Subject: Six-axis collaborative arm for our rented cells

Hello,

We rent out machine-tending and packing cells, run them ourselves, and pay for every repair. We need a six-axis collaborative robot arm to stand on our tables, about 3,000 a year, at a middle price.

It must carry 5 kg at 922 mm, from the shoulder axis to the last axis, and turn each joint at up to 180°/s, two shifts a day. We need at least 300° of travel at the base, shoulder and wrist joints and 280° at the elbow. It should return to a taught point within 0.05 mm. Our fitters carry it to the table, so it may weigh 25 kg at most.

People work beside it without a fence. It must notice a collision, hold its pose when power fails, and be fit for assessment to ISO 10218-1. Operators teach it by leading it by hand, and must see its state from any side. The cells are dusty and get splashed: IP54.

The table has four M8 holes and two 8 mm pin holes, all on a 132 mm circle, with the pins midway between bolts. Each cell supplies 48 V DC and allows 310 W in a usual cycle. Our grippers fit ISO 9409-1-50-4-M6 and plug into an eight-pole A-coded M12 socket, with 24 V at 1.5 A, two digital inputs, two digital outputs, and one analogue input and output.

We also run an 8 mm air hose and a 6 mm cable from the table to the wrist. These change with the job, so we must be able to swap them without opening the arm. Whatever carries them counts toward the 25 kg.

When a joint fails, one technician, with a helper for lifting, should replace its drive on site within half a shift, using hand tools.

Regards,
Head of Cell Operations

**Design reasoning**

**What each joint has to hold**

The main static case is the arm stretched level. The load alone puts 5 × 9.81 × 0.922 = 45 N m on the shoulder, J2. With the arm's own weight I estimate 112 N m there, 46 N m at the elbow, J3, and 10 N m at the first wrist joint, J4. J1 is vertical and only accelerates the arm. At J5 the load at the flange has a 100 mm lever, 4.9 N m. At J6 it lies on the axis.

An emergency stop on the brake is harsher: an estimated 165 to 195 N m at J2.

**Two joint sizes, and links side by side**

One joint size throughout would save tooling. But a large joint is about 3 kg heavier than a small one, and a single one at J4, 820 mm out, would add 24 N m at the shoulder. J2 has only 16 N m to spare. Motors in the base with belts would lighten the arm, but a belt repair would then open several links. So each joint has its own drive: J1 to J3 large, J4 to J6 small.

The links are 425 and 395 mm, and the wrist adds 102 mm: 922 mm in all. With both links in one plane, tubes of 90 and 78 mm folded by 140° would overlap out to 84 / (2 sin 20°) = 123 mm from the elbow. I therefore set the upper arm 138 mm beside the base axis and bring the forearm back into its plane. The bare tubes pass 54 mm apart. The price is some twist in the upper arm.

**Torque without play**

At 922 mm, one arcminute of gear play is already 0.27 mm, so an ordinary planetary gear can't give 0.05 mm. I use strain wave gears of 100:1, which also leave a hollow centre. A motor at 3,000 rpm gives 30 rpm, or 180°/s.

The large motor gives 1.6 × 100 × 0.8 = 128 N m continuously against 112 needed, and its gear is rated for 140 average and 204 peak, little above a brake stop's 195; such rare stops may reach its momentary 369. The small motor could give 0.25 × 100 × 0.8 = 20 N m, but its gear limits it to 14, against 10 needed. Spring-applied brakes hold 1.8 × 100 = 180 and 0.3 × 100 = 30 N m when power fails.

A crossed roller bearing carries each output. Its rollers run on a 59 mm circle in the large joint, so the 195 N m of a brake stop, which tilts J1's bearing, becomes a couple of about 3.3 kN. These bearings are ordered to size, and their rating must be confirmed.

**Reading the output itself**

A motor encoder alone doesn't see the gear wind up. A ground steel tube fixed to the output therefore runs back through the motor shaft and carries a second encoder ring beside the motor's. Both are read from one board across a 0.4 mm gap. The rear motor bearing is clamped, so gear thrust can't close that gap. The same tube guards the wires.

**A joint that comes out as a cartridge**

Screws round each seam would be simplest, but would put heads and pockets where people touch the arm and dirt collects. Instead, gear, motor, brake, encoders and board form a cartridge that is run in and calibrated on the bench. Its output flange is bolted to the next link through gaps between the gear case's lugs. The housing then slides over and is screwed to those lugs from the cap end. A straight driver reaches both sets.

**Links and their processes**

The three kinds of joint housing add up to 18,000 pieces a year, enough for die casting in A380. Each cavity opens toward the output, the cap or the branch and tapers that way; seats, faces and holes are then machined.

The upper arm is a 6061 tube with a 7.5 mm wall. Even through its screw holes, 195 N m gives only about 7 MPa, or some 20 at the holes' edges, against about 95 that 6061-T6 bears in fatigue; the wall is there for the M5 threads. Its housings are warmed to 120 °C and shrunk on: 100 K opens the 44.75 mm seat radius by 0.10 mm, against 0.03 mm of interference. Twelve screws under a soft collar, and a dowel in the tube's end face, secure each end.

The elbow bend is a curved hollow, wider inside than at its mouths, which no straight core can leave. It is sand-cast in A356 round a core and heat-treated. Four M4 screws, slanted by 32°, draw the forearm into it through the J3 opening, so this seam shows no screws either.

The forearm is a ribbed 6061 extrusion whose ribs take the end screws. Turned spigots join it to its neighbours.

**Wires that twist, and lines that change**

Power, bus, gate-drive and brake wires pass through 15 mm bores in the large joints and 8 mm in the small. They lie loose between ties and are tied at mid-travel. The tightest run twists 175° over 182 mm, or 962° per metre; its life needs testing. The large tubes pass whole plugs. In the wrist only bare crimped contacts fit, which click into their housings afterwards.

The customer's lines go outside, in a bought ball-and-socket carrier of 43 mm. Each half has about 11 mm between core and wall, enough for the 8 mm hose, and lines are pressed in through slits. Two strapped brackets hold it, so the arm needs no extra holes.

**The tool end**

A hub and a body of anodised 6061 enclose the tool board. Eight lamp groups shine through windows into a frosted ring, visible from all round. The body carries the standard face, the M12 socket and the hand-guiding button.

**Keeping dust and splashes out**

Every output has a lip seal and every cap an O-ring. The forearm seams have two O-rings each, the collars grip by stretch, and foam seals the foot cover.

**Assembly and service**

Cartridges are built first and the bare upper arm is shrunk together. The arm then grows from foot to tool, with wires threaded as each link goes on. Caps, foot cover and carrier come last.

To change a drive, the technician opens the caps, unplugs the wires, removes the housing screws and slides off the arm beyond the joint. The cartridge then unbolts. At J1 and J2 that means lifting most of the arm, at J3 unclipping the carrier, and in the wrist the contacts must be released one by one.

**Check against the brief**

The model doesn't yet have the safety controller, or the plinth and joint torque sensors that may be needed, all described below.

- Load and reach: 5 kg at 922 mm is met by calculation for the torque of motors and gears; the motors' heat in their closed housings must still be worked out, and the output bearings' rating confirmed. J2 keeps 16 N m in hand and J4 4 N m. With the hand bent until the flange stands 963 mm out, each loses 2 N m. J4's other 2 N m go with 40 mm more lever, so long grippers must carry less.
- Speed: 180°/s by rating; to be tested under load.
- Travel: the joints give 350°, and 320° at the elbow, but above a flat table the shoulder misses its 300°: the elbow, 58 mm in radius, leaves it 180 + 2 asin((152 − 58) / 425) = 206°. The carrier's bracket, 114 mm off the upper arm's axis, touches the table sooner and leaves 203° at most. With the carrier and its lines fitted, the rest of this travel is to be tested. Limits are in the controller; there are no hard stops. Question to the customer: must the shoulder's 300° be free above the table? If so, the foot needs a plinth, no wider than itself and at least 425 cos 30° + 58 − 152 = 274 mm high, plus room for the carrier's arch.
- Return within 0.05 mm, two-shift life and IP54: to be tested.
- Mass: not shown yet. 22 kg for the arm and an estimated 0.6 for the carrier leave 2.4 kg below the 25; any torque sensors and plinth must be added to the sum, and the arm weighed.
- Table and tool interfaces: met, with four M8 and two 8 mm pin holes on 132 mm, pins midway; four M6 on 50 mm round a 31.5 mm pilot; and all the signals asked for on the M12's eight pins.
- Supply: 48 V met. The usual cycle is estimated at 310 W, with no slack, and to be tested. A full-speed lift draws about 14 A for a second, 670 W; the customer has yet to say whether each cell's supply bears that. If it doesn't, or the cycle takes over 310 W, moves must be slowed.
- Holding on power loss: met statically, 180 against 112 N m at J2 and 30 against 10 at J4.
- Collision sensing and ISO 10218-1: not met yet. Sensing uses motor current, and gear friction hides light touches; I had accepted this to avoid six torque sensors, but people stand within reach. Before release, a two-channel safety controller must therefore limit travel, speed and joint torque until a blow, or a hand caught between the links, measures within ISO/TS 15066, and any joint whose friction prevents that gets its torque sensor. The full 180°/s is then kept for when a scanner finds nobody near, at some cost in money and cycle time, which is still to be put to the customer.
- Teaching by hand and all-round light: provided; feel and brightness to be tested.
- Customer's lines: met for size, and reached without opening the arm. Pressing the 8 mm hose in through the links' 1.4 mm slits is to be tested.
- Drive change in half a shift: to be tested, with the wrist wiring the slowest step.
- Price: not costed.

design.py (build123d, millimetres) builds the pieces and their assembly, and ends with product, the parts list, where each made piece names the folder of its shop programs. Its other words: bodies: what moves as one, the first standing still; joins: how the copies of a body hold; joints: a tree, each at 0 in the pose drawn; loops: pins that close a linkage; couples: gears, screws, belts and cables; order: each copy with the way it comes from, and how far; show: about six seconds of the product at work; stands: false if it is held, hung or bolted down; mounted: what a wall, door or bench holds; carries: the load of its use; yearly: how many are made in a year; spec: the ratings, loads, sizes and flows of such a product; drives: what moves each axis; tools: tool points with their payload; unit: two parts of one bought reducer or screw; harnesses: wires and cables with their ends, holds and runs, cut to length. Part 1 of 3:

FILE: design.py
"""Six-axis collaborative robot arm: 5 kg at 922 mm, with a cable carrier strapped on."""

import math
from functools import cache

from build123d import *


# ---- Axes, and the pose
SHOULDER_Z, UPPER_ARM, FOREARM = 152, 425, 395
FOOT_TURN, LEAN, DIP, HAND_RISE, TOOL_TURN = 7.5, 5.5, 48, 2, -5

# ---- Fits and shop sizes
SEAM = 0.4  # running gap between two links
RECESS = 2  # pilot of an output flange in the next link
LEAD, EDGE_BREAK = 0.4, 0.2  # chamfers: of a lead-in, and of an edge that a hand meets
PILOT, SLIP, SNUG = 0.05, 0.02, 0.005  # play on the radius: of a pilot, a hub, and a bearing ring that floats
TIGHT, SHRINK = 0.006, 0.03  # interference on the radius: of a ground seat or dowel, and of a tube in its warmed housing
UNDERSIZE = 0.01  # of the reamer, where a dowel is to sit fast
STOCK = 0.5  # machining stock on die castings
MARK_D, MARK_DEEP, MARK_LONG = 1.5, 0.4, 4  # zero marks beside the seams
BOARD_T = 1.6
PITCH = {2: 0.4, 2.5: 0.45, 3: 0.5, 4: 0.7, 5: 0.8, 6: 1}
CLEARANCE = {2: 2.2, 2.5: 2.9, 3: 3.4, 4: 4.5, 5: 5.5, 6: 6.6, 8: 9}
HEAD = {2: 3.8, 2.5: 4.5, 3: 5.5, 4: 7, 5: 8.5, 6: 10, 8: 13}  # ISO 4762
COUNTERBORE = {2: 4.1, 3: 6.5, 4: 8}  # DIN 974-1; that for M2 is closer, as its hole is

# ---- The two joint sizes: (J1 to J3, J4 to J6). A joint's z runs from the next link's face to the cap, and its x along the branch.
JOINT = dict(
    size=("Large", "Small"),
    # housing and cap
    r=(58, 39), top=(138, 101), branch_z=(74, 54), side=(64, 48), blend=(4, 5),
    cap_screw=(3, 2.5), cap_screw_r=(52.5, 34.5), cap_bevel=(10, 7.5), cap_sink=(6, 5),
    # inside of the housing
    bore=(54.5, 36), lip_seal_r=(56.5, 37.5), lip_seal_w=(4, 2.5), ledge_t=(8, 6), ledge_r=(50.5, 32.5),
    cap_spigot=(55.7, 36.7), cast_bore=(55.2, 36.5), rib=(3.5, 2.6), window_r=(53.2, 34.5), window_half=(44, 28), boss=(4, 3.2),
    # bolt circle of output flange and gear case lugs
    count=(8, 6), screw=(4, 3), screw_r=(49.5, 32), lug_at=(14, 26), lug_w=(21, 13), lug_z=(10, 6.5), lug_t=(9, 7), housing_screw_l=(16, 12),
    flange_r=(54, 35.5), flange_top=(5, 3), flange_screw_l=(16, 10), tap_deep=(10, 7), dowel=(4, 3), dowel_l=(10, 8), lug_dowel_r=(51, 33.4),
    # cable tube, with its seal and bearing in the motor shaft
    pilot_r=(10, 5.5), tube_r=(8.5, 5), tube_bore=(7.5, 4), tube_seal_r=(11.5, 7), tube_ball_r=(11.5, 7.5),
    # crossed roller bearing and strain wave gear, sizes 25 and 14
    cross_r=(42.5, 26), cross_w=(15, 10), roller_r=(29.5, 15.5), roller=(4, 2.5), cross_seal_r=(32, 17), cross_seal_w=(2, 1.4),
    cup_l=(22, 18.5), cup_r=(31.5, 17.7), cup_boss=(20, 11.5), cup_boss_t=(4, 2.5), cup_screw=(6, 3), cup_screw_r=(15, 8.5), cup_screw_l=(25, 16),
    cup_dowel=(4, 2), cup_dowel_r=(17, 9.7), cup_dowel_l=(24, 16), pin_undersize=(UNDERSIZE, 0),
    cam_r=(14, 8.5), nose=(4.5, 3.5), clip_r=(13.3, 8.1), clip_t=(1.5, 1), clip_w=(3.2, 2.3),  # DIN 471, 28 and 17
    spline_r=(42.5, 25), spline_w=(10, 6), gear_screw_r=(37.5, 22), gear_screw_l=(50, 35), gear_thread=(8, 5),
    flange_window=(11, 14), flange_window_at=(31.5, 36), gear_ring=(66, 38), gear_cord=(1, 0.6), spline_dowels=(4, 0),
    # motor, its case, shaft and bearings
    case_r=(45, 28), floor_t=(4, 2.5), stack_z=(67, 48), stack=(16, 8), end_turns=(5.5, 4), stator_r=(42.5, 25), stator_rim=(2.2, 1.6),
    stator_bore=(31.5, 17.5), rotor_bore=(25.5, 13), journal=(15, 10), ball_r=(21, 13.5), ball_w=(7, 4), seal_r=(18.5, 12.5), seal_w=(4, 3),
    shoulder=(16.3, 11), shaft_end=(14, 9.5), shaft_bore=(10.5, 6.25), flat=(1, 0.5), washer_h=(2, 1.4), washer_t=(0.5, 0.3), washer_bore=(17.5, 11.6),
    # the fixed rear bearing: its retainer, and its snap ring, SW 30 and SW 20
    lip_r=(19.5, 12.5), retainer_r=(29, 17.4), retainer_t=(2, 1.5), retainer_screw=(3, 2), retainer_screw_r=(25.5, 15.5), retainer_screw_l=(8, 6),
    snap_r=(14.5, 9.6), snap_t=(1.5, 1.2), snap_w=(2.3, 1.75), snap_groove=(1.6, 1.5),
    # rear plate, brake, encoders and board
    plate_top=(95, 65), plate_t=(5, 4), pin=(3, 2.5), pillar_r=(45.5, 27.7), pillar_l=(25, 19), pillar_stud=(8, 6), pillars=(4, 3), pillar_at=(0, 72), lobe=(3.2, 2.8),
    brake_r=(36, 21), brake_l=(17, 11), brake_screw_r=(32, 18), brake_screw_l=(18, 12), motor_ring=(27, 19), output_ring=(20, 12.5),
    pole_pairs=({"motor": 64, "output": 46}, {"motor": 44, "output": 28}),
    board_r=(45, 28.5), board_dowel=(3, 2), board_dowel_r=(39.5, 22.5), board_dowel_l=(35, 26), motor_at=(120, 125), brake_at=(305, 280), lead_notch=(7, 6),
    side_tie=((35.5, 15), (21.5, 10.5)), middle_tie=(13.5, 9.5), tie_slot=((5, 2), (3.5, 1.5)), tie_bridge=(4, 3),
    # the board's power sockets: the middle of the pins, and the way of the mouth
    middle_plug=((20, 29.5, 180), (16.5, 17, 180)), side_plug=((28, -20, 90), (14.5, -15.5, 90)), motor_plug=((-29, -20, 90), (-18.8, -13, 90)),
)
CAP_T, CAP_EDGE, CAP_SCREW_L, CAP_THREAD = 2.5, 1.2, 10, 7
CAP_SPIGOT, CAP_LAND, CAP_PLAY, PRY_W, PRY_DEEP = 3.8, 1, 0.25, 5, 0.6
RIB_FLANK = 5
CAP_CORD, CAP_CORD_ROOM, CAP_STEP = 1.5, 1.15, 3  # the cap's O-ring and its step
AIR_GAP, SLOTS, POLES, RATIO, CUP_SCREWS, CUP_DOWELS = 0.6, 18, 20, 100, 8, 4
PLATE_PILOT, READ_HEAD, READ_GAP, RING_STEP = 1.5, 0.9, 0.4, 0.25  # the read head is a DFN-16 to JEDEC MO-229
ENCODER_BOARD_W, ENCODER_BOARD_T, SOLDER = 8.2, 0.8, 0.05
TUBE_SEAL_W, TUBE_BALL_W, CLIP_PLAY, HUB_GAP, CASE_PLAY = 3, 4, 0.1, 0.6, 1
SET_SCREW, SET_SCREW_L, SET_SCREW_AT = 2, {"motor": 4, "output": 2.5}, {"motor": (0, 90), "output": (180, 270)}  # in the encoder rings' hubs
POLE, TRACK_GAP, TRACKS_W, RING_DISC, RING_GAP = 1.28, 3.6, 5.5, 1, 0.5  # of the encoder rings
SPLINE_DOWEL, SPLINE_DOWEL_L, CLAMP_GAP, LINER_T, LINER_LIP, LINER_SLIT = 4, 35, 0.15, 0.15, 0.4, 0.5
GROOVE_DEEP, GROOVE_WIDE = 0.75, 1.4  # for an O-ring in a face, in cords
LUG_DOWEL_AT, BOARD_DOWEL_AT, MIDDLE_TIE_AT = 135, 160, 140
HEAD_AT = {"motor": 180, "output": 0}  # angles of the two read heads, whose Hall lines lie along the tracks
ROTOR_TURN = 25  # so turned, the encoder rings' set screws look out between the pillars

LARGE, SMALL = (type("Joint", (), {name: pair[i] for name, pair in JOINT.items()}) for i in (0, 1))
for j in (LARGE, SMALL):  # heights that follow from these
    j.rim = j.top - CAP_T
    j.lug_middle = j.lug_at - (j.lug_at - LUG_DOWEL_AT) % (360 / j.count) / 2
    j.ledge_z = j.lug_z + j.lug_t
    j.cup_z = j.flange_top + j.cross_w
    j.spline_z = j.cup_z + j.cup_l
    j.floor_z = j.spline_z + j.spline_w
    j.nose_z = j.spline_z - j.nose
    j.skirt = j.spline_w / 2 - 0.25
    j.gear_seat = j.floor_z + j.gear_thread - j.gear_screw_l
    j.washer_z = j.floor_z + j.seal_w + 0.5
    j.front_z = j.washer_z + j.washer_h
    j.retainer_z = j.stack_z + j.stack + HUB_GAP
    j.rear_z = j.retainer_z + j.retainer_t
    j.snap_z = j.rear_z + j.ball_w
    j.plate_z = j.plate_top - j.plate_t
    j.case_top = j.plate_z + PLATE_PILOT
    j.brake_top = j.plate_top + j.brake_l
    j.hub_top = j.brake_top - 6
    j.hub_r = j.shaft_end + 1.75
    j.board_z = j.plate_top + j.pillar_l
    j.encoder_board_z = j.board_z - SOLDER - ENCODER_BOARD_T
    j.head_z = j.encoder_board_z - SOLDER
    j.ring_top = j.head_z - READ_HEAD - READ_GAP
    j.web_z = j.brake_top + RING_GAP
    j.shaft_top = j.ring_top - RING_DISC - RING_GAP
    j.tube_ball_z = j.web_z - HUB_GAP - TUBE_BALL_W
    j.pin_oversize = UNDERSIZE - j.pin_undersize  # no reamer is under 2, so the 2 mm dowels are oversize instead
    j.ring_bore = {"motor": j.shaft_end, "output": j.tube_r - RING_STEP}
    j.track = {name: pairs * POLE / math.pi - TRACK_GAP / 2 for name, pairs in j.pole_pairs.items()}  # between the master and the nonius track

# ---- Foot
FOOT_R, FOOT_RIM, FOOT_NECK, FOOT_H = 74.5, 17, 65, SHOULDER_Z - LARGE.branch_z
BOLT_R, POCKET_NOSE, POCKET_IN, POCKET_ANGLE = 66, 10, 58.48, 45
FOOT_WALL, FOOT_DECK, FOOT_EYE, DOWEL_R, DOWEL_D, DOWEL_DEEP = 4.5, 7, 20, 66, 8, 10
BOLT_BOSS, DOWEL_BOSS = 7.5, 5.5
COVER_Z, COVER_T, COVER_R, COVER_PLAY, COVER_SCREW_R, COVER_THREAD = 4, 1.5, 70.6, 0.4, 51, 6
GASKET_T, GASKET_ROOM, GASKET_LEDGE, COVER_PAD = 2, 1.35, 2.4, 3
SCREEN_R, SCREEN_AT, SCREEN_Z = 62, 22, 14  # where the cable's screens are earthed
GLAND_Z, GLAND_X = 22, 69  # M16 x 1.5
EARTH_Z, EARTH_HOLE, EARTH_AT, LUG_T = 10.5, 7, 197, 0.8
BOLT_L, WASHER_T, LOCK_WASHER_T = 30, 1.6, 2
TABLE_Z = BOLT_L - FOOT_RIM - WASHER_T - LOCK_WASHER_T  # the bolts go this far into the table

# ---- Upper arm: lengths run from the joint's axis
TUBE_R, NECK_R = 45, 54
TUBE_WALL, TUBE_SCREW_L = 7.5, 14  # the wall carries the screws' threads
COLLAR_R, COLLAR_FROM, COLLAR_KNEE, COLLAR_TO = 56, 65, 75, 89
COLLAR_GRIP, COLLAR_SEAL = 1, 0.5  # it seals at both ends: its lip is stretched over the tube, and its skirt over the socket, by so much
TUBE_FROM, TUBE_SEAT, SOCKET_R, SOCKET_TO, TUBE_SCREW_X, TUBE_SCREWS = 58, 44.75, 52, 80, 73, 12
SOCKET_FROM, SOCKET_CORE, SOCKET_RIB, SOCKET_BEVEL, TUBE_SINK = COLLAR_FROM, 49.5, 4.2, 2, 12
TUBE_DOWEL_R, TUBE_DOWEL_AT = 41, 90

# ---- Elbow bend and forearm
BEND_X = 85
# angle round the bend, how far the back stands outside a quarter ellipse (%), half width
BEND_ROWS = [(0, 0, 58), (10, 0, 57.6), (20, 0.4, 56.7), (30, 2.3, 55.2), (40, 5.4, 53.2), (50, 8.1, 50.5), (60, 8.3, 47), (70, 5.4, 43.2), (80, 1.7, 40.2), (90, 0, 39)]
BEND_WALL, BEND_FLANGE, BEND_EYE = 5, 17, 42
SPIGOT_R, SPIGOT_BORE, SPIGOT_L = 37, 24, 8.5
SPIGOT_RING, SPIGOT_CORD, SPIGOT_GROOVE_R, SPIGOT_GROOVE_W, SPIGOT_GROOVE_Z, SEAM_CORD = 71.5, 1.5, 35.85, 2, 4, 1  # the O-rings at the forearm's seams
BEND_PILOT, BEND_RECESS, BEND_WEB, BEND_BORE = 34.5, 3, 9, 11
DOWEL_SLOT_L, DOWEL_SLOT_DEEP = 4, 3.5  # in the bend, along the radius
SLANT, SLANT_X, SLANT_Y, SLANT_PITCH, SLANT_GRIP, SLANT_SEAT, SLANT_ENTRY, SLANT_SCREW_L = 32, 3, 21, 8.5, 12.5, 18, 1.5, 25  # the elbow's screws
FOREARM_BORE, FORE_RIB, FORE_SCREW, FORE_SCREW_L, FORE_SCREW_R, FORE_SCREW_AT, FORE_THREAD = 36.5, 7, 4, 16, 29.5, 15, 11

# ---- Tool end: depths run from the J6 seam
TOOL_R, LIGHT_R, LIGHT_FROM, LIGHT_TO, TOOL_STEP, TOOL_L, PORT_Z = 40, 39.8, 12.5, 16, 39.5, 46, 25
SOCKET_AT, BUTTON_AT, LEDS, TOOL_SCREW_R = 270, 180, 8, 35
FACE_R, FACE_PILOT, FACE_PILOT_DEEP, FACE_BOLT_R = 31.5, 15.75, 6, 25  # ISO 9409-1-50-4-M6
TOOL_ROOM, TOOL_FLOOR, TOOL_BOARD_R, TOOL_BOARD_Z, TOOL_BOARD_SCREW_R, HUB_EYE = 31, 34, 27, 12, 23, 19  # the board's lamps lie level with the light ring
SOCKET_FACE, SOCKET_L, BUTTON_SEAT, BUTTON_SINK, BUTTON_L = 39.3, 15, 37.8, 14.5, 14

# ---- Cable carrier
LINK_PITCH, LINK_R, LINK_BAND, LINK_BALL = 13.9, 21.5, 8, 4
BRACKET_H, BRACKET_R, BRACKET_W, BRACKET_BOSS, BRACKET_TOP = 82, 29, 22, 46, 32
SADDLE_L, SADDLE_T, SADDLE_ANGLE, TIE_W, TIE_T, TIE_X = 46, 5, 41, 7.6, 1.4, 16
SADDLE_EDGE, SADDLE_BLEND, LATCH_RIB, TIE_TAIL = 3, 2, 2, 40
UPPER_BRACKET, FORE_BRACKET = 217, 177
CARRIER_TAIL = [(70, 137, 297), (81, 134, 222), (87, 133, 149), (89, 132, 59)]
CARRIER_ARCH = [(61, 132, 444), (64, 113, 543), (37, 83, 637), (9, 69, 653), (-34, 25, 658), (-63, 13, 653)]
CARRIER_LOOP = [(-261, -13, 447), (-278, -25, 426), (-317, -36, 372), (-354, 12, 343), (-351, 99, 359), (-347, 134, 346), (-345, 157, 328), (-347, 183, 301), (-348, 201, 262), (-349, 205, 220)]

# ---- Where the joints stand
X, Y, Z = Vector(1, 0, 0), Vector(0, 1, 0), Vector(0, 0, 1)
ON, UNDER = (Align.CENTER, Align.CENTER, Align.MIN), (Align.CENTER, Align.CENTER, Align.MAX)
CUT = Mode.SUBTRACT


def polar(r, angle, z=0):
    return Vector(r * math.cos(math.radians(angle)), r * math.sin(math.radians(angle)), z)


def rising(angle):
    """The direction in the arm's plane that rises by this angle."""
    return Vector(-math.cos(math.radians(angle)), 0, math.sin(math.radians(angle)))


def frame(origin, z, x):
    return Location(Plane(origin=origin, x_dir=x, z_dir=z))


def slope(length, angle):
    return length * math.tan(math.radians(angle))


UP, BACK = rising(90 - LEAN), -rising(-LEAN)
OUT, OVER = rising(-DIP), rising(90 - DIP)
HAND, TOP = rising(HAND_RISE), rising(90 + HAND_RISE)
HIP = Z * (TABLE_Z + SHOULDER_Z)  # where J1 and J2 cross
SHOULDER = HIP + Y * (LARGE.side + LARGE.branch_z)
ELBOW = HIP + UP * UPPER_ARM
WRIST = ELBOW + OUT * FOREARM
WRIST_STEP = SMALL.branch_z + SMALL.side
FRAME = {
    1: frame(HIP - Z * LARGE.branch_z, Z, Y),
    2: frame(HIP + Y * LARGE.side, Y, UP),
    3: frame(ELBOW + Y * LARGE.side, Y, -UP),
    4: frame(WRIST + Y * SMALL.branch_z, -Y, -OUT),
    5: frame(WRIST + Y * WRIST_STEP + HAND * SMALL.branch_z, -HAND, -Y),
    6: frame(WRIST + (Y + HAND) * WRIST_STEP - TOP * SMALL.branch_z, TOP, -HAND),
}
SIZE = {k: LARGE if k <= 3 else SMALL for k in FRAME}
FOOT, TOOL, BEND = Pos(0, 0, TABLE_Z) * Rot(0, 0, FOOT_TURN), FRAME[6] * Rot(0, 0, TOOL_TURN), frame(FRAME[3].position, Y, OUT)
WRIST_SPIGOT = frame(WRIST - OUT * SMALL.side, OUT, Y)
FOOT_HOLES_AT, BEND_HOLES_AT, HUB_HOLES_AT = 22.5, 22.5, 0  # first hole of each bolt circle
OUTPUT_TURN = {  # of each output flange in its housing
    1: FOOT_TURN + FOOT_HOLES_AT - 90,
    2: LEAN + 180 / LARGE.count,
    3: 90 + LEAN - DIP + BEND_HOLES_AT,
    4: 180 / SMALL.count - DIP - HAND_RISE,
    5: 180 / SMALL.count - 90,
    6: TOOL_TURN + HUB_HOLES_AT,
}


# ---- Sketches and patterns
def broken(corners):
    """Corners (r, z) as they are; (r, z, c) is chamfered by c."""
    points = []
    for i, (r, z, *c) in enumerate(corners):
        for other in (corners[i - 1], corners[(i + 1) % len(corners)]) if c else ():
            share = c[0] / math.dist((r, z), other[:2])
            points.append((r + (other[0] - r) * share, z + (other[1] - z) * share))
        points += [] if c else [(r, z)]
    return points


def section(*corners, plane=Plane.XZ):
    """Half the section of a round body, through corners (r, z)."""
    with BuildSketch(plane) as half:
        with BuildLine():
            Polyline(*broken(corners), close=True)
        make_face()
    return half.sketch


def to_axis(corners, plane=Plane.XZ):
    """The section between a contour and the axis."""
    return section((0, corners[0][1]), *corners, (0, corners[-1][1]), plane=plane)


def ring(r0, r1, z0, z1, c=0):
    return section(*[(r, z, c) if c else (r, z) for r, z in ((r0, z0), (r1, z0), (r1, z1), (r0, z1))])


BRANCH = Plane(origin=(0, 0, 0), x_dir=(0, 0, 1), z_dir=(0, 1, 0))  # for sections that turn about x
FLIP = Rot(180, 0, 0)


def circle_of(r, count, start=0, z=0):
    return [Location(polar(r, start + 360 / count * i, z), (0, 0, start + 360 / count * i)) for i in range(count)]


def radial(r, angle, z):
    """A place on a round wall, its z pointing outward."""
    return frame(polar(r, angle, z), polar(1, angle), Z)


def vee(nose, inner, z, angle, flank=POCKET_ANGLE):
    """Plan of a bolt pocket or a rib: a vee with a round nose, open outward."""
    centre = Vector(inner + nose, 0)
    left, right = (centre + polar(nose, way * (90 + flank)) for way in (1, -1))
    with BuildSketch(Plane(origin=(0, 0, z), x_dir=polar(1, angle), z_dir=Z)) as plan:
        with BuildLine():
            ThreePointArc(left, (inner, 0), right)
            Polyline(right, right + polar(28, -flank), left + polar(28, flank), left)
        make_face()
    return plan.sketch


def rib(r, angle, nose, top, foot, draft):
    """A rib that stands in from a round wall, the middle of its nose at r; it grows by draft toward its foot."""
    with BuildPart() as web:
        loft([vee(wide, r - wide, z, angle, RIB_FLANK) for wide, z in ((nose + draft, foot), (nose, top))])
    return web.part


def run_out(d):
    return 3 * PITCH[d]


def tapped(d, deep):
    """A blind thread, with the tap drill's run-out and point."""
    core, end = (d - PITCH[d]) / 2, deep + run_out(d)
    with BuildPart() as hole:
        revolve(to_axis([(d / 2, 0), (d / 2, -deep), (core, -deep), (core, -end), (0.01, -end - 0.6 * core)]))
    return hole.part


REAM_STOCK, REAM_RUN_OUT, DOWEL_ROOM = 0.1, 1, 0.5


def reamed(d, deep):
    """A blind pin hole, with the drill's run-out and point."""
    core, end = d / 2 - REAM_STOCK, deep + REAM_RUN_OUT
    with BuildPart() as hole:
        revolve(to_axis([(d / 2, 0), (d / 2, -deep), (core, -deep), (core, -end), (0.01, -end - 0.6 * core)]))
    return hole.part


def dowel_hole(j):
    """For a dowel that stands out by its own diameter."""
    return reamed(j.dowel, j.dowel + DOWEL_ROOM)


def flange_holes(j, z=0, start=0):
    return circle_of(j.screw_r, j.count, start, z)


def lug_holes(j, z=0):
    return flange_holes(j, z, j.lug_at)


def flange_dowel(j, z=0, start=0):
    return Pos(polar(j.screw_r, start + 180 - 180 / j.count, z))


def lug_dowel(j, z=0):
    return Pos(polar(j.lug_dowel_r, LUG_DOWEL_AT, z))


def cup_dowels(j, z=0):
    return circle_of(j.cup_dowel_r, CUP_DOWELS, 180 / CUP_SCREWS, z)


def board_dowels(j, z=0):
    return circle_of(j.board_dowel_r, 2, BOARD_DOWEL_AT, z)


def set_screws(j, name, r):
    """The two radial holes for one encoder ring's set screws, just above the brake."""
    return [radial(r, angle, (j.web_z + j.shaft_top) / 2) for angle in SET_SCREW_AT[name]]


def retainer_holes(j, z=0):
    return circle_of(j.retainer_screw_r, 3, j.motor_at, z)


def spline_dowels(j, z=0):
    return circle_of(j.gear_screw_r, j.spline_dowels, j.lug_at + 180 / j.count, z)


def flange_windows(j, z=0):
    return circle_of(j.gear_screw_r, j.count, j.flange_window_at, z)


def cup_holes(j, z=0):
    return circle_of(j.cup_screw_r, CUP_SCREWS, 0, z)


def gear_holes(j, z=0):
    return circle_of(j.gear_screw_r, j.count, j.lug_at, z)


def pillar_holes(j, z=0):
    return circle_of(j.pillar_r, j.pillars, j.pillar_at, z)


def brake_holes(j, z=0):
    return circle_of(j.brake_screw_r, 3, j.motor_at + 60, z)


def cap_holes(j, z=0):
    return circle_of(j.cap_screw_r, 4, 45, z)


def branch_holes(j, x):
    return [frame((x, 0, j.branch_z), X, Z) * hole for hole in flange_holes(j, 0, 180 / j.count)]


def branch_dowel(j):
    return frame((j.side - RECESS, 0, j.branch_z), X, Z) * flange_dowel(j, 0, 180 / j.count)


def tube_holes(r, z):
    return [radial(r, 360 / TUBE_SCREWS * i, z) for i in range(TUBE_SCREWS)]


def tube_dowel(z=TUBE_FROM, side=1):
    return Pos(polar(TUBE_DOWEL_R, side * TUBE_DOWEL_AT, z))


def recess(j, z):
    """Contour of the seat for an output flange, in a face at z."""
    return [(j.flange_r + LEAD, z), (j.flange_r, z - LEAD), (j.flange_r, z - RECESS)]


# ---- Housings
def housing_skin(j, neck_r, reach, stock=0):
    """The barrel and its branch, blended."""
    with BuildPart() as skin:
        with Locations((0, 0, SEAM - stock)):
            Cylinder(j.r, j.rim - SEAM + 2 * stock, align=ON, rotation=(0, 0, 180))
        with BuildSketch(Plane(origin=(0, 0, j.branch_z), x_dir=Z, z_dir=X)):
            Circle(neck_r)
        extrude(amount=reach + stock)
        fillet(skin.edges().filter_by(GeomType.BSPLINE), j.blend)
    return skin.part


@cache
def front_room(j):
    """As cast from the output end"""
    deep = j.ledge_z - SEAM
    with BuildPart() as room:
        revolve(to_axis([(j.bore - 0.3, SEAM - STOCK), (j.bore - 0.3 - slope(deep, 2), j.ledge_z - STOCK)]))
    return room.part


@cache
def rear_room(j):
    """As cast from the cap end: four ribs for the cap's screws, and a ledge with lugs for the gear case"""
    top, floor, mouth = j.rim + STOCK, j.ledge_z + j.ledge_t, j.cast_bore
    draft, through = slope(top - floor, 0.9), j.ledge_t + STOCK
    with BuildPart() as room:
        revolve(to_axis([(mouth, top), (mouth - draft, floor), (j.ledge_r, floor), (j.ledge_r - 0.3, floor - through)]))
        add([rib(j.cap_screw_r, angle, j.rib, top, floor - through, draft / 1.5) for angle in range(45, 360, 90)], mode=CUT)
        with Locations(*lug_holes(j, floor)):
            Cone(HEAD[j.screw] / 2 + 0.6, HEAD[j.screw] / 2 + 0.3, through, align=UNDER, mode=CUT)
    return room.part


@cache
def window_room(j):
    """As cast from the branch: the way for the wires, between the bosses of the next joint's screws and dowel"""
    start, end = 0.2 * j.r, j.side + STOCK
    mouth, draft = frame((end, 0, j.branch_z), X, Z), slope(end - start, 1.1)
    bosses = [rib(j.screw_r, angle, j.boss, 0, start - end, draft) for angle in (180, *[(i + 0.5) * 360 / j.count for i in range(j.count)])]
    sides = [(x, j.branch_z + way * half) for x, half, way in ((start, j.window_half - draft, -1), (end, j.window_half, -1), (end, j.window_half, 1), (start, j.window_half - draft, 1))]
    with BuildPart() as sills:  # the barrel's wall runs on above and below the window
        Cylinder(j.r, j.top, align=ON, rotation=(0, 0, 180))
        extrude(section(*sides), amount=j.r, both=True, mode=CUT)
    with BuildPart() as room:
        with Locations(mouth):
            Cone(j.window_r - draft, j.window_r, end - start, align=UNDER)
        add(sills.part, mode=CUT)
        with Locations(mouth):
            add(bosses, mode=CUT)
    return room.part


NECK, SOCKET = BRANCH.shift_origin((0, 0, LARGE.branch_z)), frame((0, 0, LARGE.branch_z), X, Z)


@cache
def socket_room():
    """As cast from the branch of an arm housing: the tube is to sit on twelve ribs, against their steps, of which one takes its dowel"""
    start, end = 15, SOCKET_TO + STOCK
    draft, angles = slope(end - start, 1.1), range(0, 360, 360 // TUBE_SCREWS)
    ribs = [rib(TUBE_SEAT + SOCKET_RIB - 1.5, angle, SOCKET_RIB, end, start, draft / 1.5) for angle in angles]
    steps = [rib(TUBE_SEAT - 1, angle, SOCKET_RIB - 1.5, TUBE_FROM + STOCK, start, draft / 2) for angle in angles if angle != TUBE_DOWEL_AT]
    steps.append(rib(TUBE_DOWEL_R, TUBE_DOWEL_AT, SOCKET_RIB - 1.1, TUBE_FROM + STOCK, start, draft / 2))
    with BuildPart() as room:
        revolve(to_axis([(SOCKET_CORE, end), (SOCKET_CORE - draft, start)], NECK), Axis(NECK.origin, X))
        with Locations(SOCKET):
            add(ribs + steps, mode=CUT)
    return room.part


def housing_mouth(j):
    """Contour at the output end: the lip seal's seat and the gear case's pilot"""
    step = SEAM + j.lip_seal_w
    return [(j.lip_seal_r + LEAD, SEAM), (j.lip_seal_r, SEAM + LEAD), (j.lip_seal_r, step), (j.bore, step, LEAD), (j.bore, j.ledge_z)]


def housing_rim(j):
    """Contour at the cap end: the O-ring's step with its lead-in, and room for the cap's spigot"""
    r, bore = j.cap_spigot + CAP_CORD_ROOM, j.cap_spigot + CAP_PLAY
    return [(r + LEAD, j.rim), (r, j.rim - LEAD), (r, j.rim - CAP_STEP), (bore, j.rim - CAP_STEP), (bore, j.rim - CAP_SPIGOT)]


def pry_notch(j):
    """In the rim over the branch, outside the O-ring: a blade lifts the cap here"""
    return Vector(j.r - 0.5, 0, j.rim)


def mark_r(r):
    return r + MARK_D / 2 - MARK_DEEP


def barrel_marks(j):
    """One opposite the branch and one under it. All six axes are on their marks with the arm upright and the hand in line."""
    return [polar(mark_r(j.r), angle, SEAM) for angle in (180, 0)]


def branch_marks(j):
    """On the cap's side; the shoulder has a second, for the arm held level."""
    return [frame((j.side, 0, j.branch_z), X, Z) * Pos(polar(mark_r(neck_of(j)), angle)) for angle in ((0, 270) if j is LARGE else (0,))]


def barrel(j, neck_r, reach, branch_room):
    """What all housings share."""
    with BuildPart() as housing:
        add(housing_skin(j, neck_r, reach))
        for room in (rear_room(j), front_room(j), branch_room):
            add(room, mode=CUT)
        revolve(to_axis(housing_mouth(j)), mode=CUT)
        revolve(to_axis(housing_rim(j)), mode=CUT)
        with Locations(*lug_holes(j, j.ledge_z)):
            Cylinder(CLEARANCE[j.screw] / 2, j.ledge_t, align=ON, mode=CUT)
        thread = tapped(j.cap_screw, CAP_THREAD)
        with Locations(*cap_holes(j, j.rim - CAP_SPIGOT)):
            add(thread, mode=CUT)
        with Locations((0, 0, j.ledge_z)):  # the lugs' tips clear the motor case
            Cylinder(j.case_r + CASE_PLAY, j.ledge_t, align=ON, mode=CUT)
        pin_hole = dowel_hole(j)
        with Locations(lug_dowel(j, j.ledge_z) * FLIP):
            add(pin_hole, mode=CUT)
        with Locations(pry_notch(j)):
            Cylinder(PRY_W / 2, PRY_DEEP, align=UNDER, mode=CUT)
        with Locations(*barrel_marks(j)):
            Cylinder(MARK_D / 2, MARK_LONG, align=ON, mode=CUT)
    return housing.part


def neck_of(j):
    return j.r - 0.2


def make_tee_housing(j):
    """Shoulder and wrist housings: the branch takes the next joint's output flange."""
    axis = BRANCH.shift_origin((0, 0, j.branch_z))
    with BuildPart() as housing:
        add(barrel(j, neck_of(j), j.side, window_room(j)))
        revolve(to_axis(recess(j, j.side), axis), Axis(axis.origin, X), mode=CUT)
        thread, pin_hole = tapped(j.screw, j.tap_deep), dowel_hole(j)
        with Locations(*branch_holes(j, j.side - RECESS)):
            add(thread, mode=CUT)
        with Locations(branch_dowel(j)):
            add(pin_hole, mode=CUT)
        with Locations(*branch_marks(j)):
            Cylinder(MARK_D / 2, MARK_LONG, align=UNDER, mode=CUT)
    return housing.part


NECK_MARK = SOCKET * Pos(polar(mark_r(NECK_R), 270, SOCKET_FROM))


def make_arm_housing():
    """J2 and J3: the branch is a socket, shrunk on the upper arm tube at 120 C while the housing is bare; its screws lie under the collar."""
    with BuildPart() as housing:
        add(barrel(LARGE, NECK_R, SOCKET_TO, socket_room()))
        revolve(to_axis([(TUBE_SEAT + LEAD, SOCKET_TO), (TUBE_SEAT, SOCKET_TO - LEAD), (TUBE_SEAT, TUBE_FROM)], NECK), Axis(NECK.origin, X), mode=CUT)
        seat = [(NECK_R + 1, SOCKET_FROM), (SOCKET_R, SOCKET_FROM), (SOCKET_R, SOCKET_TO - SOCKET_BEVEL), (SOCKET_R - SOCKET_BEVEL, SOCKET_TO), (NECK_R + 1, SOCKET_TO)]
        revolve(section(*seat, plane=NECK), Axis(NECK.origin, X), mode=CUT)
        with Locations(*[SOCKET * hole for hole in tube_holes(SOCKET_R, TUBE_SCREW_X)]):  # for ISO 10642 M5
            Cylinder(CLEARANCE[5] / 2, 10, align=UNDER, mode=CUT)
            Cone(1, TUBE_SINK / 2, TUBE_SINK / 2 - 1, align=UNDER, mode=CUT)
        pin_hole = dowel_hole(SMALL)
        with Locations(SOCKET * tube_dowel()):
            add(pin_hole, mode=CUT)
        with Locations(NECK_MARK):
            Cylinder(MARK_D / 2, MARK_LONG, align=UNDER, mode=CUT)
    return housing.part


CAP_SEAT = 0.4  # of the screw heads, above the housing's rim


def make_cap(j):
    """A flat lid with a shallow bevel; underneath a land and a spigot for the O-ring, and a boss round each screw's seat."""
    spigot, land, under = j.cap_spigot, j.cap_spigot + CAP_CORD_ROOM - CAP_PLAY, 0.3
    with BuildPart() as cap:
        with Locations(*cap_holes(j, under)):
            Cone(j.cap_sink / 2 + 0.5, j.cap_sink / 2 + 1.5, CAP_SPIGOT + under, align=UNDER)
        Cone(spigot - 0.6, spigot - 0.4, 3 * CAP_SPIGOT, mode=Mode.INTERSECT)
        revolve(to_axis([
            (j.r - j.cap_bevel, CAP_T), (j.r - 0.05, CAP_EDGE, 0.3), (j.r, 0), (land, 0), (land - 0.02, -CAP_LAND), (spigot + 0.02, -CAP_LAND),
            (spigot - 0.03, -CAP_SPIGOT, 0.3), (spigot - 1.5, -CAP_SPIGOT), (spigot - 1.6, under)]))
        with Locations(*cap_holes(j, CAP_SEAT)):
            Cone(j.cap_sink / 2, j.cap_sink / 2 + 0.1, CAP_T, align=ON, mode=CUT)
            Cone(j.cap_screw / 2 + 0.16, j.cap_screw / 2 + 0.1, CAP_SEAT + CAP_SPIGOT, align=UNDER, mode=CUT)
    return cap.part


# ---- Made pieces of a joint
def flange_section(j, to_ream=0):
    bore = j.pilot_r - UNDERSIZE - to_ream
    return [(r, z, c) for r, c, ends in ((j.flange_r - PILOT, LEAD, (-RECESS, j.flange_top)), (bore, LEAD + to_ream, (j.flange_top, -RECESS))) for z in ends]


def make_output_flange(j):
    with BuildPart() as flange:
        revolve(section(*flange_section(j)))
        with Locations(*flange_holes(j)):
            Hole(CLEARANCE[j.screw] / 2)
        with Locations(*flange_windows(j)):  # the gear screws and their driver pass here
            Hole(j.flange_window / 2)
        with Locations(*cup_holes(j)):
            Hole(j.cup_screw / 2)
        with Locations(*cup_dowels(j)):
            Hole((j.cup_dowel - j.pin_undersize) / 2)
        with Locations(flange_dowel(j)):
            Hole((j.dowel - UNDERSIZE) / 2)
    return flange.part


TUBE_COLLAR, TUBE_MOUTH = 1.5, 1.5


def cable_tube_seats(j):
    """(r, from, to), ground in one holding: the pilot that centres flange, bearing and cup; the track of seal and ball bearing; the encoder ring's seat."""
    boss, step = j.cup_z + j.cup_boss_t - 0.2, j.web_z
    return [(j.pilot_r + TIGHT, -RECESS, boss), (j.tube_r - SNUG, boss, step), (j.ring_bore["output"] - SNUG, step, j.ring_top)]


def cable_tube_section(j, to_grind=0):
    collar, end = j.pilot_r + 0.9, -RECESS - TUBE_COLLAR
    (pilot, _, boss), (track, _, step), (seat, _, _) = [(r + to_grind, *ends) for r, *ends in cable_tube_seats(j)]
    return [(collar, end, 0.2), (collar, -RECESS), (pilot, -RECESS), (pilot, boss, 0.3), (track, boss), (track, step), (seat, step), (seat, j.ring_top, 0.3),
            (j.tube_bore, j.ring_top, 0.25), (j.tube_bore, end, TUBE_MOUTH)]


def make_cable_tube(j):
    with BuildPart() as tube:
        revolve(section(*cable_tube_section(j)))
    return tube.part


LUG_ROOT = 3.5


def gear_case_section(j):
    top, waist = j.spline_z + j.skirt, j.cup_r + 1
    outside = [(j.bore - PILOT, j.lug_z, LEAD), (j.bore - PILOT, j.ledge_z, LEAD), (j.case_r, j.ledge_z), (j.case_r, top, LEAD)]
    inside = [(j.cross_r, j.lug_z, LEAD), (j.cross_r, j.cup_z - 0.5), (waist, j.cup_z - 0.5), (waist, j.spline_z), (j.spline_r, j.spline_z), (j.spline_r, top, LEAD)]
    return outside + inside[::-1]


def lug_outline(j):
    with BuildSketch() as star:
        Circle(j.case_r)
        with PolarLocations(j.screw_r, j.count, j.lug_middle):
            Rectangle(20, j.lug_w)
        fillet([v for v in star.vertices() if abs(Vector(v).length - j.case_r) < 0.01 and abs(v.Y) > 0.001], LUG_ROOT)
    return star.sketch


def make_gear_case(j):
    """Spaces the output bearing from the circular spline. A driver passes between its lugs to the output flange's screws."""
    with BuildPart() as case:
        revolve(section(*gear_case_section(j)))
        extrude(lug_outline(j), amount=j.top, mode=Mode.INTERSECT)
        with Locations(*lug_holes(j)):
            Hole(j.screw / 2)
        with Locations(lug_dowel(j)):
            Hole((j.dowel - UNDERSIZE) / 2)
        with Locations(*gear_holes(j)):
            Hole(CLEARANCE[j.screw] / 2)
        if j.spline_dowels:
            with Locations(*spline_dowels(j)):
                Hole((SPLINE_DOWEL - UNDERSIZE) / 2)
    return case.part


LOBE_L, PILLAR_THREAD, BAND_L, BAND_CUT = 16, 7, 11.5, 0.4


def motor_case_casting(j):
    low, top, floor, boss_top = j.floor_z - j.skirt - STOCK, j.case_top + STOCK, j.floor_z + j.floor_t, j.front_z + j.ball_w
    wall, boss, eye = j.stator_r - j.stator_rim, j.ball_r + 3, j.seal_r - STOCK
    with BuildPart() as cup:
        revolve(section(
            (j.case_r + 0.3, top), (j.case_r - 0.1, low), (j.spline_r - STOCK, low), (j.spline_r - STOCK - 0.3, j.floor_z - STOCK),
            (eye - 0.3, j.floor_z - STOCK), (eye, j.washer_z + STOCK), (j.ball_r - STOCK - 0.3, j.washer_z + STOCK), (j.ball_r - STOCK, boss_top),
            (boss, boss_top), (boss + 0.4, floor, 1), (wall - 0.5, floor, 1), (wall, j.stack_z + STOCK), (j.stator_r - 0.9, j.stack_z + STOCK), (j.stator_r - 0.3, top)))
        with Locations(*gear_holes(j, floor)):
            Cone(j.screw + 0.3, j.screw, j.gear_thread + 0.5 - j.floor_t, align=ON)
        with BuildPart() as lobes:
            with Locations(*pillar_holes(j, top)):
                Cone(j.lobe - 0.25, j.lobe, LOBE_L, align=UNDER)
            Hole(j.stator_r + 1)
    return cup.part


def motor_case_contours(j):
    """From the front, in one chucking: a true band outside, the circular spline's pilot, and the seats of seal and front bearing. Then, held by the band: the stator's seat."""
    face, boss_top = j.floor_z - j.skirt, j.front_z + j.ball_w
    band = [(j.case_r - BAND_CUT - LEAD, face), (j.case_r - BAND_CUT, face + LEAD), (j.case_r - BAND_CUT, face + BAND_L), (j.r, face + BAND_L)]
    front = [(j.r, face), (j.spline_r, face, LEAD), (j.spline_r, j.floor_z), (j.seal_r, j.floor_z, LEAD), (j.seal_r, j.washer_z + 1)]
    seat = [(j.ball_r + SNUG, j.washer_z), (j.ball_r + SNUG, boss_top - LEAD), (j.ball_r + SNUG + LEAD, boss_top)]
    rear = [(j.r, j.case_top), (j.stator_r + SLIP, j.case_top, LEAD), (j.stator_r + SLIP, j.stack_z), (j.stator_bore, j.stack_z)]
    return band, front, seat, rear


def head_room(d):
    return HEAD[d] + 0.3


def gear_tap(j):
    return j.gear_thread + 3.5 * PITCH[j.screw]


def make_motor_case(j):
    """The stator is bonded in; the gear screws come from the output end, so the motor comes off as a whole."""
    band, front, seat, rear = motor_case_contours(j)
    with BuildPart() as case:
        add(motor_case_casting(j))
        revolve(section(*band, front[0]), mode=CUT)
        for contour in ([(j.r, 0), *front], seat, [(j.r, j.top), *rear]):
            revolve(to_axis(contour), mode=CUT)
        for thread, holes in ((tapped(j.screw, gear_tap(j)), [hole * FLIP for hole in gear_holes(j, j.floor_z)]), (tapped(j.pin, PILLAR_THREAD), pillar_holes(j, j.case_top))):
            with Locations(*holes):
                add(thread, mode=CUT)
        if j.spline_dowels:
            pin_hole = reamed(SPLINE_DOWEL, j.floor_t + 1)
            with Locations(*[hole * FLIP for hole in spline_dowels(j, j.floor_z)]):
                add(pin_hole, mode=CUT)
    return case.part


LEAD_SLOT = 13


def rear_plate_casting(j):
    top, seat, lip, low = j.plate_top + STOCK, j.case_top - STOCK, j.snap_z - STOCK, j.rear_z + CLAMP_GAP - STOCK
    boss = j.retainer_r - j.retainer_screw_r
    with BuildPart() as plate:
        revolve(section(
            (j.case_r + 0.3, top), (j.case_r + 0.15, seat), (j.stator_r + STOCK + 0.1, seat), (j.stator_r + STOCK, j.plate_z), (j.ball_r + 3.3, j.plate_z, 0.8),
            (j.ball_r + 3, low), (j.ball_r - 0.4, low), (j.ball_r - 0.8, lip), (j.lip_r, lip), (j.lip_r - 0.2, top)))
        with Locations(*retainer_holes(j, low)):
            Cone(boss - 0.1, boss + 0.1, j.plate_z - low, align=ON)
        with Locations(*pillar_holes(j, top)):
            Cone(j.lobe - 0.15, j.lobe, top - seat, align=UNDER)
        with BuildSketch(Plane(origin=polar(j.brake_r + 9, j.motor_at, top), x_dir=polar(1, j.motor_at), z_dir=-Z)):  # way for the motor's leads
            RectangleRounded(20, LEAD_SLOT, 2)
        extrude(amount=top - j.plate_z, taper=-3, mode=CUT)
    return plate.part


def rear_plate_contours(j):
    """Turned in one chucking: the pilot, and the seat and lip against which the retainer clamps the rear bearing."""
    pilot, face = j.stator_r + SLIP - SNUG, j.rear_z + CLAMP_GAP
    outside = [(pilot - LEAD - 0.2, j.plate_z - 0.2), (pilot, j.plate_z + LEAD), (pilot, j.case_top), (j.r, j.case_top)]
    inside = [(j.ball_r + LEAD, face), (j.ball_r, face + LEAD), (j.ball_r, j.snap_z)]
    return outside, inside


def make_rear_plate(j):
    outside, inside = rear_plate_contours(j)
    with BuildPart() as plate:
        add(rear_plate_casting(j))
        revolve(section(*outside, (j.r, outside[0][1])), mode=CUT)
        revolve(to_axis(inside), mode=CUT)
        split(bisect_by=Plane.XY.offset(j.plate_top), keep=Keep.BOTTOM)
        split(bisect_by=Plane.XY.offset(j.rear_z + CLAMP_GAP), keep=Keep.TOP)
        with Locations(*retainer_holes(j, j.retainer_z + j.retainer_screw_l)):
            Hole(CLEARANCE[j.retainer_screw] / 2)
            Cylinder(COUNTERBORE[j.retainer_screw] / 2, j.plate_t, align=ON, mode=CUT)
        with Locations(*pillar_holes(j)):
            Hole(CLEARANCE[j.pin] / 2, j.top)
        with Locations(*brake_holes(j)):
            Hole(j.pin / 2, j.top)
        with Locations(*board_dowels(j)):
            Hole((j.board_dowel - j.pin_undersize) / 2, j.top)
    return plate.part


def make_bearing_retainer(j):
    """Clamps the rear bearing's outer ring to the rear plate's lip."""
    with BuildPart() as retainer:
        revolve(ring(j.lip_r, j.retainer_r, 0, j.retainer_t))
        with Locations(*retainer_holes(j)):
            Hole(j.retainer_screw / 2)
    return retainer.part


def shaft_seats(j):
    """(r, from, to), ground in one holding: for wave generator; seal and front bearing; rear bearing; brake hub and encoder ring, which slide on."""
    cam, rear = j.floor_z - 0.5, j.plate_top + HUB_GAP
    return [(j.cam_r + TIGHT, j.nose_z, cam), (j.journal + TIGHT, cam, j.front_z + j.ball_w), (j.journal + TIGHT, j.rear_z, rear), (j.shaft_end - SNUG, rear, j.shaft_top)]


def shaft_section(j, to_grind=0):
    """The rotor's drum lies between the journals; the bore takes the cable tube's seal in front and its bearing behind."""
    (nose, _, cam), (journal, _, front), (_, _, rear), (end, _, _) = [(r + to_grind, *ends) for r, *ends in shaft_seats(j)]
    drum, race, seal_z, drum_top = j.rotor_bore - SLIP, j.tube_ball_r - TIGHT, j.nose_z + TUBE_SEAL_W, j.stack_z + j.stack
    mouth, ball_top = j.tube_ball_r + RING_STEP, j.tube_ball_z + TUBE_BALL_W
    return [(nose, j.nose_z, 0.3), (nose, cam), (journal, cam, 0.6), (journal, front), (j.shoulder, front), (j.shoulder, front + HUB_GAP),
            (drum + 1, front + HUB_GAP), (drum + 1, j.stack_z), (drum, j.stack_z), (drum, drum_top, LEAD), (j.shoulder, drum_top), (j.shoulder, j.rear_z),
            (journal, j.rear_z), (journal, rear, 0.25), (end, rear), (end, j.shaft_top, LEAD),
            (mouth, j.shaft_top, 0.3), (mouth, ball_top + LEAD), (race, ball_top), (race, j.tube_ball_z), (j.shaft_bore, j.tube_ball_z),
            (j.shaft_bore, seal_z), (j.tube_seal_r, seal_z), (j.tube_seal_r, j.nose_z, 0.3)]

def shaft_flats(j):
    """(x, from, to): they drive the wave generator and the brake hub, which stops at the journal's end, clear of the rear plate."""
    return [(j.cam_r - j.flat - SNUG, j.nose_z, j.floor_z - 0.5), (j.shaft_end - j.flat, j.plate_top + HUB_GAP, j.shaft_top)]


def make_motor_shaft(j):
    with BuildPart() as shaft:
        revolve(section(*shaft_section(j)))
        revolve(ring(j.clip_r, j.journal, j.spline_z - j.clip_t - CLIP_PLAY, j.spline_z), mode=CUT)
        revolve(ring(j.snap_r, j.shoulder, j.snap_z + j.snap_t - j.snap_groove, j.snap_z + j.snap_t), mode=CUT)
        with Locations(*set_screws(j, "output", j.shaft_end + 1)):  # for the key
            Cylinder(CLEARANCE[SET_SCREW] / 2, 5, align=UNDER, mode=CUT)
        for x, z0, z1 in shaft_flats(j):
            with Locations((x, 0, z0)):
                Box(5, j.r, z1 - z0, align=(Align.MIN, Align.CENTER, Align.MIN), mode=CUT)
    return shaft.part


GUARD_WALL, GUARD_LIP, GUARD_SLIT = 1, 1.2, 2  # of the snap bush in a board's middle hole


def middle_tie(j, angle=MIDDLE_TIE_AT):
    """The bridge for the tie beside a board's middle hole; the wires run along its x."""
    return Location(polar(j.middle_tie, angle), (0, 0, angle))


def side_tie(j):
    return Pos(*j.side_tie)


def tie_slots(j, *bridges):
    with BuildSketch() as slots:
        with Locations(*bridges), GridLocations(0, j.tie_bridge + j.tie_slot[1], 1, 2):
            SlotOverall(*j.tie_slot)
    return slots.sketch


OUTLET_PLUG, TOOL_PLUG = (24, 17, 180), (-6, 12, 0)
PEG_X, PEG_D, PEG_PITCH = 7.18, 1.7, 2.5  # Molex Nano-Fit 105313


def peg_holes(*sockets):
    with BuildSketch() as holes:
        for (x, y, mouth), pins in sockets:
            with Locations(Location((x, y), mouth) * Pos(PEG_X, 0)), GridLocations(0, PEG_PITCH * (pins - 1), 1, 2):
                Circle(PEG_D / 2)
    return holes.sketch


def make_drive_board(j):
    """No wider than the motor: it stays on its dowels while the housing slides over it and the driver passes to the joint's screws."""
    sockets = [(OUTLET_PLUG, 2)] if j is LARGE else [(j.middle_plug, 2), (j.side_plug, 2), (j.motor_plug, 3)]
    slots = [tie_slots(j, middle_tie(j), side_tie(j)), peg_holes(*sockets)]
    with BuildPart() as board:
        with BuildSketch() as outline:
            Circle(j.board_r)
            with Locations(*pillar_holes(j)):
                Circle(1.2 * j.pin)
            fillet([v for v in outline.vertices() if abs(Vector(v).length - j.board_r) < 0.01 and abs(v.Y) > 0.001], 1)
            for angle, radius in ((j.motor_at, j.lead_notch), (j.brake_at, 4.5)):
                with Locations(polar(j.board_r + 2, angle)):
                    Circle(radius, mode=CUT)
            Circle(j.tube_bore + GUARD_WALL, mode=CUT)
            add(slots, mode=CUT)
            with Locations(*pillar_holes(j)):
                Circle(j.pin / 2 + 0.1, mode=CUT)
            with Locations(*board_dowels(j)):
                Circle(j.board_dowel / 2 + 0.025, mode=CUT)
        extrude(amount=BOARD_T)
    return board.part


def make_encoder_board():
    """Soldered under a drive board, it holds a read head at its gap from the ring, which so runs clear of that board's other parts."""
    with BuildPart() as board:
        with BuildSketch():
            RectangleRounded(ENCODER_BOARD_W, ENCODER_BOARD_W, 0.5)
        extrude(amount=ENCODER_BOARD_T)
    return board.part


# ---- Foot
def foot_bolts(z=0):
    return circle_of(BOLT_R, 4, 45, z)


def cover_holes(z=0):
    return circle_of(COVER_SCREW_R, 4, 45, z)


def foot_dowels(z=0):
    return circle_of(DOWEL_R, 2, 90, z)


@cache
def foot_skin():
    seat = [(LARGE.flange_r - STOCK, FOOT_H + STOCK), (LARGE.flange_r - STOCK - 0.2, FOOT_H + STOCK - RECESS)]
    with BuildPart() as skin:
        revolve(to_axis([(FOOT_R, -STOCK), (FOOT_R - 0.3, FOOT_RIM), (LARGE.r, FOOT_NECK), (LARGE.r - 0.2, FOOT_H + STOCK), *seat]))
        for angle in range(45, 360, 90):
            loft([vee(POCKET_NOSE, POCKET_IN, FOOT_RIM, angle), vee(POCKET_NOSE + 0.44, POCKET_IN - 0.44, FOOT_NECK, angle)], mode=CUT)
    return skin.part


@cache
def foot_room():
    """As cast from below: a ledge all round for the gasket; walls behind the pockets; bosses for bolts, dowels, cover, gland, screens and J1"""
    deck, ledge, mouth = FOOT_H - FOOT_DECK, COVER_Z + GASKET_ROOM, COVER_R + COVER_PLAY
    wall = mouth - GASKET_LEDGE
    with BuildPart() as room:
        revolve(to_axis([(mouth + 0.2, -STOCK), (mouth - 0.05, ledge), (wall, ledge), (wall - 0.6, FOOT_RIM + 5),
                         (LARGE.r - FOOT_WALL, FOOT_NECK - 1), (LARGE.r - FOOT_WALL - 0.3, deck), (FOOT_EYE + 0.4, deck, 1.5), (FOOT_EYE, FOOT_H + STOCK)]))
        for angle in range(45, 360, 90):
            loft([vee(POCKET_NOSE + 3, POCKET_IN - 3, FOOT_RIM - 5, angle), vee(POCKET_NOSE + 4.2, POCKET_IN - 4.2, deck, angle)], mode=CUT)
            add(rib(COVER_SCREW_R, angle, COVER_PAD + 0.3, ledge, deck, 1), mode=CUT)
        with Locations(*cover_holes(COVER_Z)):  # the cover stops on these pads
            Cone(COVER_PAD - 0.1, COVER_PAD, GASKET_ROOM, align=ON, mode=CUT)
        add(rib(SCREEN_R, SCREEN_AT, COVER_PAD + 0.3, SCREEN_Z, deck, 1), mode=CUT)
        add([rib(LARGE.screw_r, FOOT_HOLES_AT + 360 / LARGE.count * i, LARGE.boss, deck - 10, deck, 0.4) for i in range(LARGE.count)], mode=CUT)
        add(rib(LARGE.screw_r, 180, LARGE.boss, deck - 3, deck, 0.2), mode=CUT)
        with Locations((FOOT_R + 17, 0, ledge)):
            Cone(27, 27.8, 40, align=ON, mode=CUT)
        for holes, boss, top, draft in ((foot_dowels, DOWEL_BOSS, 62, 0.6), (foot_bolts, BOLT_BOSS, FOOT_RIM - 1, 0.4)):
            stub = rib(0, 0, boss - 0.1, -STOCK, ledge, 0.2)
            with Locations(*holes()):
                add(stub, mode=CUT)
            with Locations(*holes(ledge)):
                Cone(boss + GASKET_LEDGE, boss + GASKET_LEDGE + draft, top - ledge, align=ON, mode=CUT)
        for hole in foot_dowels():  # cored deep, leaning in with the wall
            for x, z, r in ((0, -STOCK, 3.4), (-0.9, 33, 1.9)):
                with BuildSketch(Plane(hole * Pos(x, 0, z))):
                    Circle(r)
            loft()
        with Locations(*foot_bolts(-STOCK)):
            Cone(4.2, 3.6, FOOT_RIM + STOCK, align=ON)
    return room.part


GLAND_SEAT, GLAND_WALL = 23, 6
FOOT_MARK, FOOT_DOWEL = polar(mark_r(neck_of(LARGE)), 225, FOOT_H), flange_dowel(LARGE, FOOT_H - RECESS, FOOT_HOLES_AT)
SCREEN_HOLE = Location(polar(SCREEN_R, SCREEN_AT, SCREEN_Z), (0, 0, SCREEN_AT)) * FLIP


def make_foot():
    with BuildPart() as foot:
        add(foot_skin())
        add(foot_room(), mode=CUT)
        Box(4 * FOOT_R, 4 * FOOT_R, FOOT_H, align=ON, mode=Mode.INTERSECT)
        revolve(to_axis(recess(LARGE, FOOT_H)), mode=CUT)
        for thread, holes in ((tapped(LARGE.screw, LARGE.tap_deep), flange_holes(LARGE, FOOT_H - RECESS, FOOT_HOLES_AT)), (tapped(3, COVER_THREAD), [SCREEN_HOLE, *[hole * FLIP for hole in cover_holes(COVER_Z)]])):
            with Locations(*holes):
                add(thread, mode=CUT)
        with Locations(*foot_bolts()):
            Cylinder(CLEARANCE[8] / 2, FOOT_RIM, align=ON, mode=CUT)
        pin_hole = reamed(DOWEL_D, DOWEL_DEEP)
        with Locations(*[hole * FLIP for hole in foot_dowels()]):  # 8 H7 for the table's pins
            add(pin_hole, mode=CUT)
        pin_hole = dowel_hole(LARGE)
        with Locations(FOOT_DOWEL):
            add(pin_hole, mode=CUT)
        with Locations(radial(GLAND_X, 0, GLAND_Z)):
            Cylinder(GLAND_SEAT / 2, 10, align=ON, mode=CUT)
            Cylinder(8, GLAND_WALL, align=UNDER, mode=CUT)
        for angle, d in ((180, EARTH_HOLE), (EARTH_AT, 4)):
            with Locations(radial(FOOT_R, angle, EARTH_Z)):
                Cylinder(d / 2, 9, align=UNDER, mode=CUT)
        with Locations(FOOT_MARK):
            Cylinder(MARK_D / 2, MARK_LONG, align=UNDER, mode=CUT)
    return foot.part


def cover_plan(hole):
    with BuildSketch() as plan:
        Circle(COVER_R)
        for holes, boss in ((foot_bolts(), BOLT_BOSS), (foot_dowels(), DOWEL_BOSS)):
            notch = vee(boss + COVER_PLAY, -boss - COVER_PLAY, 0, 0, RIB_FLANK)
            with Locations(*holes):
                add(notch, mode=CUT)
        with Locations(*cover_holes()):
            Circle(hole / 2, mode=CUT)
    return plan.sketch


def make_foot_cover():
    """Closes the foot from below"""
    with BuildPart() as cover:
        extrude(cover_plan(CLEARANCE[3]), amount=COVER_T)
    return cover.part


def make_foot_gasket():
    """Closed-cell foam on the cover, which presses it to the foot's ledge by a third"""
    with BuildPart() as gasket:
        extrude(cover_plan(2 * COVER_PAD + 0.5), amount=GASKET_T)
    return gasket.part


# ---- Upper arm, elbow bend and forearm
def both_ends(near, length):
    return near + [(r, length - z, *c) for r, z, *c in near[::-1]]


def upper_tube_section():
    return both_ends([(TUBE_R - TUBE_WALL, TUBE_FROM, 0.8), (TUBE_SEAT + SHRINK, TUBE_FROM, 0.8), (TUBE_SEAT + SHRINK, SOCKET_TO + 1), (TUBE_R, SOCKET_TO + 2)], UPPER_ARM)


def upper_tube_holes():
    return tube_holes(TUBE_R, TUBE_SCREW_X) + tube_holes(TUBE_R, UPPER_ARM - TUBE_SCREW_X)


def upper_tube_dowels():
    """Reamed in one jig with the screws' holes: they set J2 parallel to J3."""
    return [tube_dowel() * FLIP, tube_dowel(UPPER_ARM - TUBE_FROM, -1)]


END_DOWEL_DEEP = SMALL.dowel_l - SMALL.dowel + DOWEL_ROOM  # in the ends of both tubes


def make_upper_arm_tube():
    pin_hole = reamed(SMALL.dowel, END_DOWEL_DEEP)
    with BuildPart() as tube:
        revolve(section(*upper_tube_section()))
        with Locations(*upper_tube_holes()):
            Cylinder(2.5, 2 * TUBE_WALL, align=UNDER, mode=CUT)
        with Locations(*upper_tube_dowels()):
            add(pin_hole, mode=CUT)
    return tube.part


def make_collar():
    with BuildPart() as collar:
        revolve(section(
            (COLLAR_R, COLLAR_FROM), (COLLAR_R - 0.2, COLLAR_KNEE, 1.5), (TUBE_R + 3, COLLAR_TO - 2.5), (TUBE_R + 2.8, COLLAR_TO, 0.6), (TUBE_R - COLLAR_GRIP, COLLAR_TO),
            (TUBE_R, SOCKET_TO + 4), (SOCKET_R - SOCKET_BEVEL - 4, SOCKET_TO + 4), (SOCKET_R - COLLAR_SEAL - 0.15, SOCKET_TO - SOCKET_BEVEL + COLLAR_SEAL), (SOCKET_R - COLLAR_SEAL, COLLAR_FROM)))
    return collar.part


def bend_body(wall=0):
    """Lofted from the J3 seam, at z = 0, round to the forearm, along x."""
    big, small, drop = LARGE.r, SMALL.r, LARGE.side
    rims = []
    for angle, full, half in BEND_ROWS:
        c, s, _ = polar(1, angle)
        back = Vector(BEND_X, 0, 0) - Vector((BEND_X + big) * c, 0, (drop + small) * s) * (1 + full / 100)
        throat = Vector(BEND_X - (BEND_X - big) * c, 0, -(drop - small) * s)
        plane, deep = Plane(origin=(back + throat) / 2, x_dir=throat - back, z_dir=(throat - back).cross(Y)), (back - throat).length / 2 - wall
        oval = lambda a: Vector(polar(deep, a).X, polar(half - wall, a).Y)
        quarters = [Edge.make_spline([oval(start + 15 * i) for i in range(7)], [oval(start + a) * math.radians(15) for a in (90, 180)], parameters=list(range(7)), scale=False) for start in range(0, 360, 90)]
        rims.append(plane * Wire(quarters))
    return Solid.make_loft(rims)


FORE_AXIS = BRANCH.shift_origin((0, 0, -LARGE.side))
BEND_END = frame((BEND_X, 0, -LARGE.side), X, Z)
BEND_MARK, BEND_DOWEL = polar(mark_r(LARGE.r), 180), flange_dowel(LARGE, -RECESS, BEND_HOLES_AT)
SLANT_LEAN = Rot(0, 180 - SLANT, 0)


def fore_holes(z=0):
    """Along the forearm, with x along J3."""
    return circle_of(FORE_SCREW_R, SMALL.count, FORE_SCREW_AT, z)


def fore_dowel(z=0):
    return Pos(SMALL.screw_r, 0, z)


def slant_seats(back=SLANT_GRIP):
    """At the bend's end, one on each side of the wires; their z leans out through the J3 mouth."""
    return [Pos(SLANT_X, y, -BEND_RECESS) * SLANT_LEAN * Pos(0, 0, back) for y in (SLANT_Y, -SLANT_Y)]


def slant_screws():
    return [seat * Pos(x, 0, 0) for seat in slant_seats() for x in (SLANT_PITCH / 2, -SLANT_PITCH / 2)]


def slant_threads():
    """Where the screws enter the elbow spigot, each at the floor of a spot face."""
    return [seat * Pos(x, 0, -slope(x, SLANT) - SLANT_ENTRY) for seat in slant_seats(0) for x in (SLANT_PITCH / 2, -SLANT_PITCH / 2)]
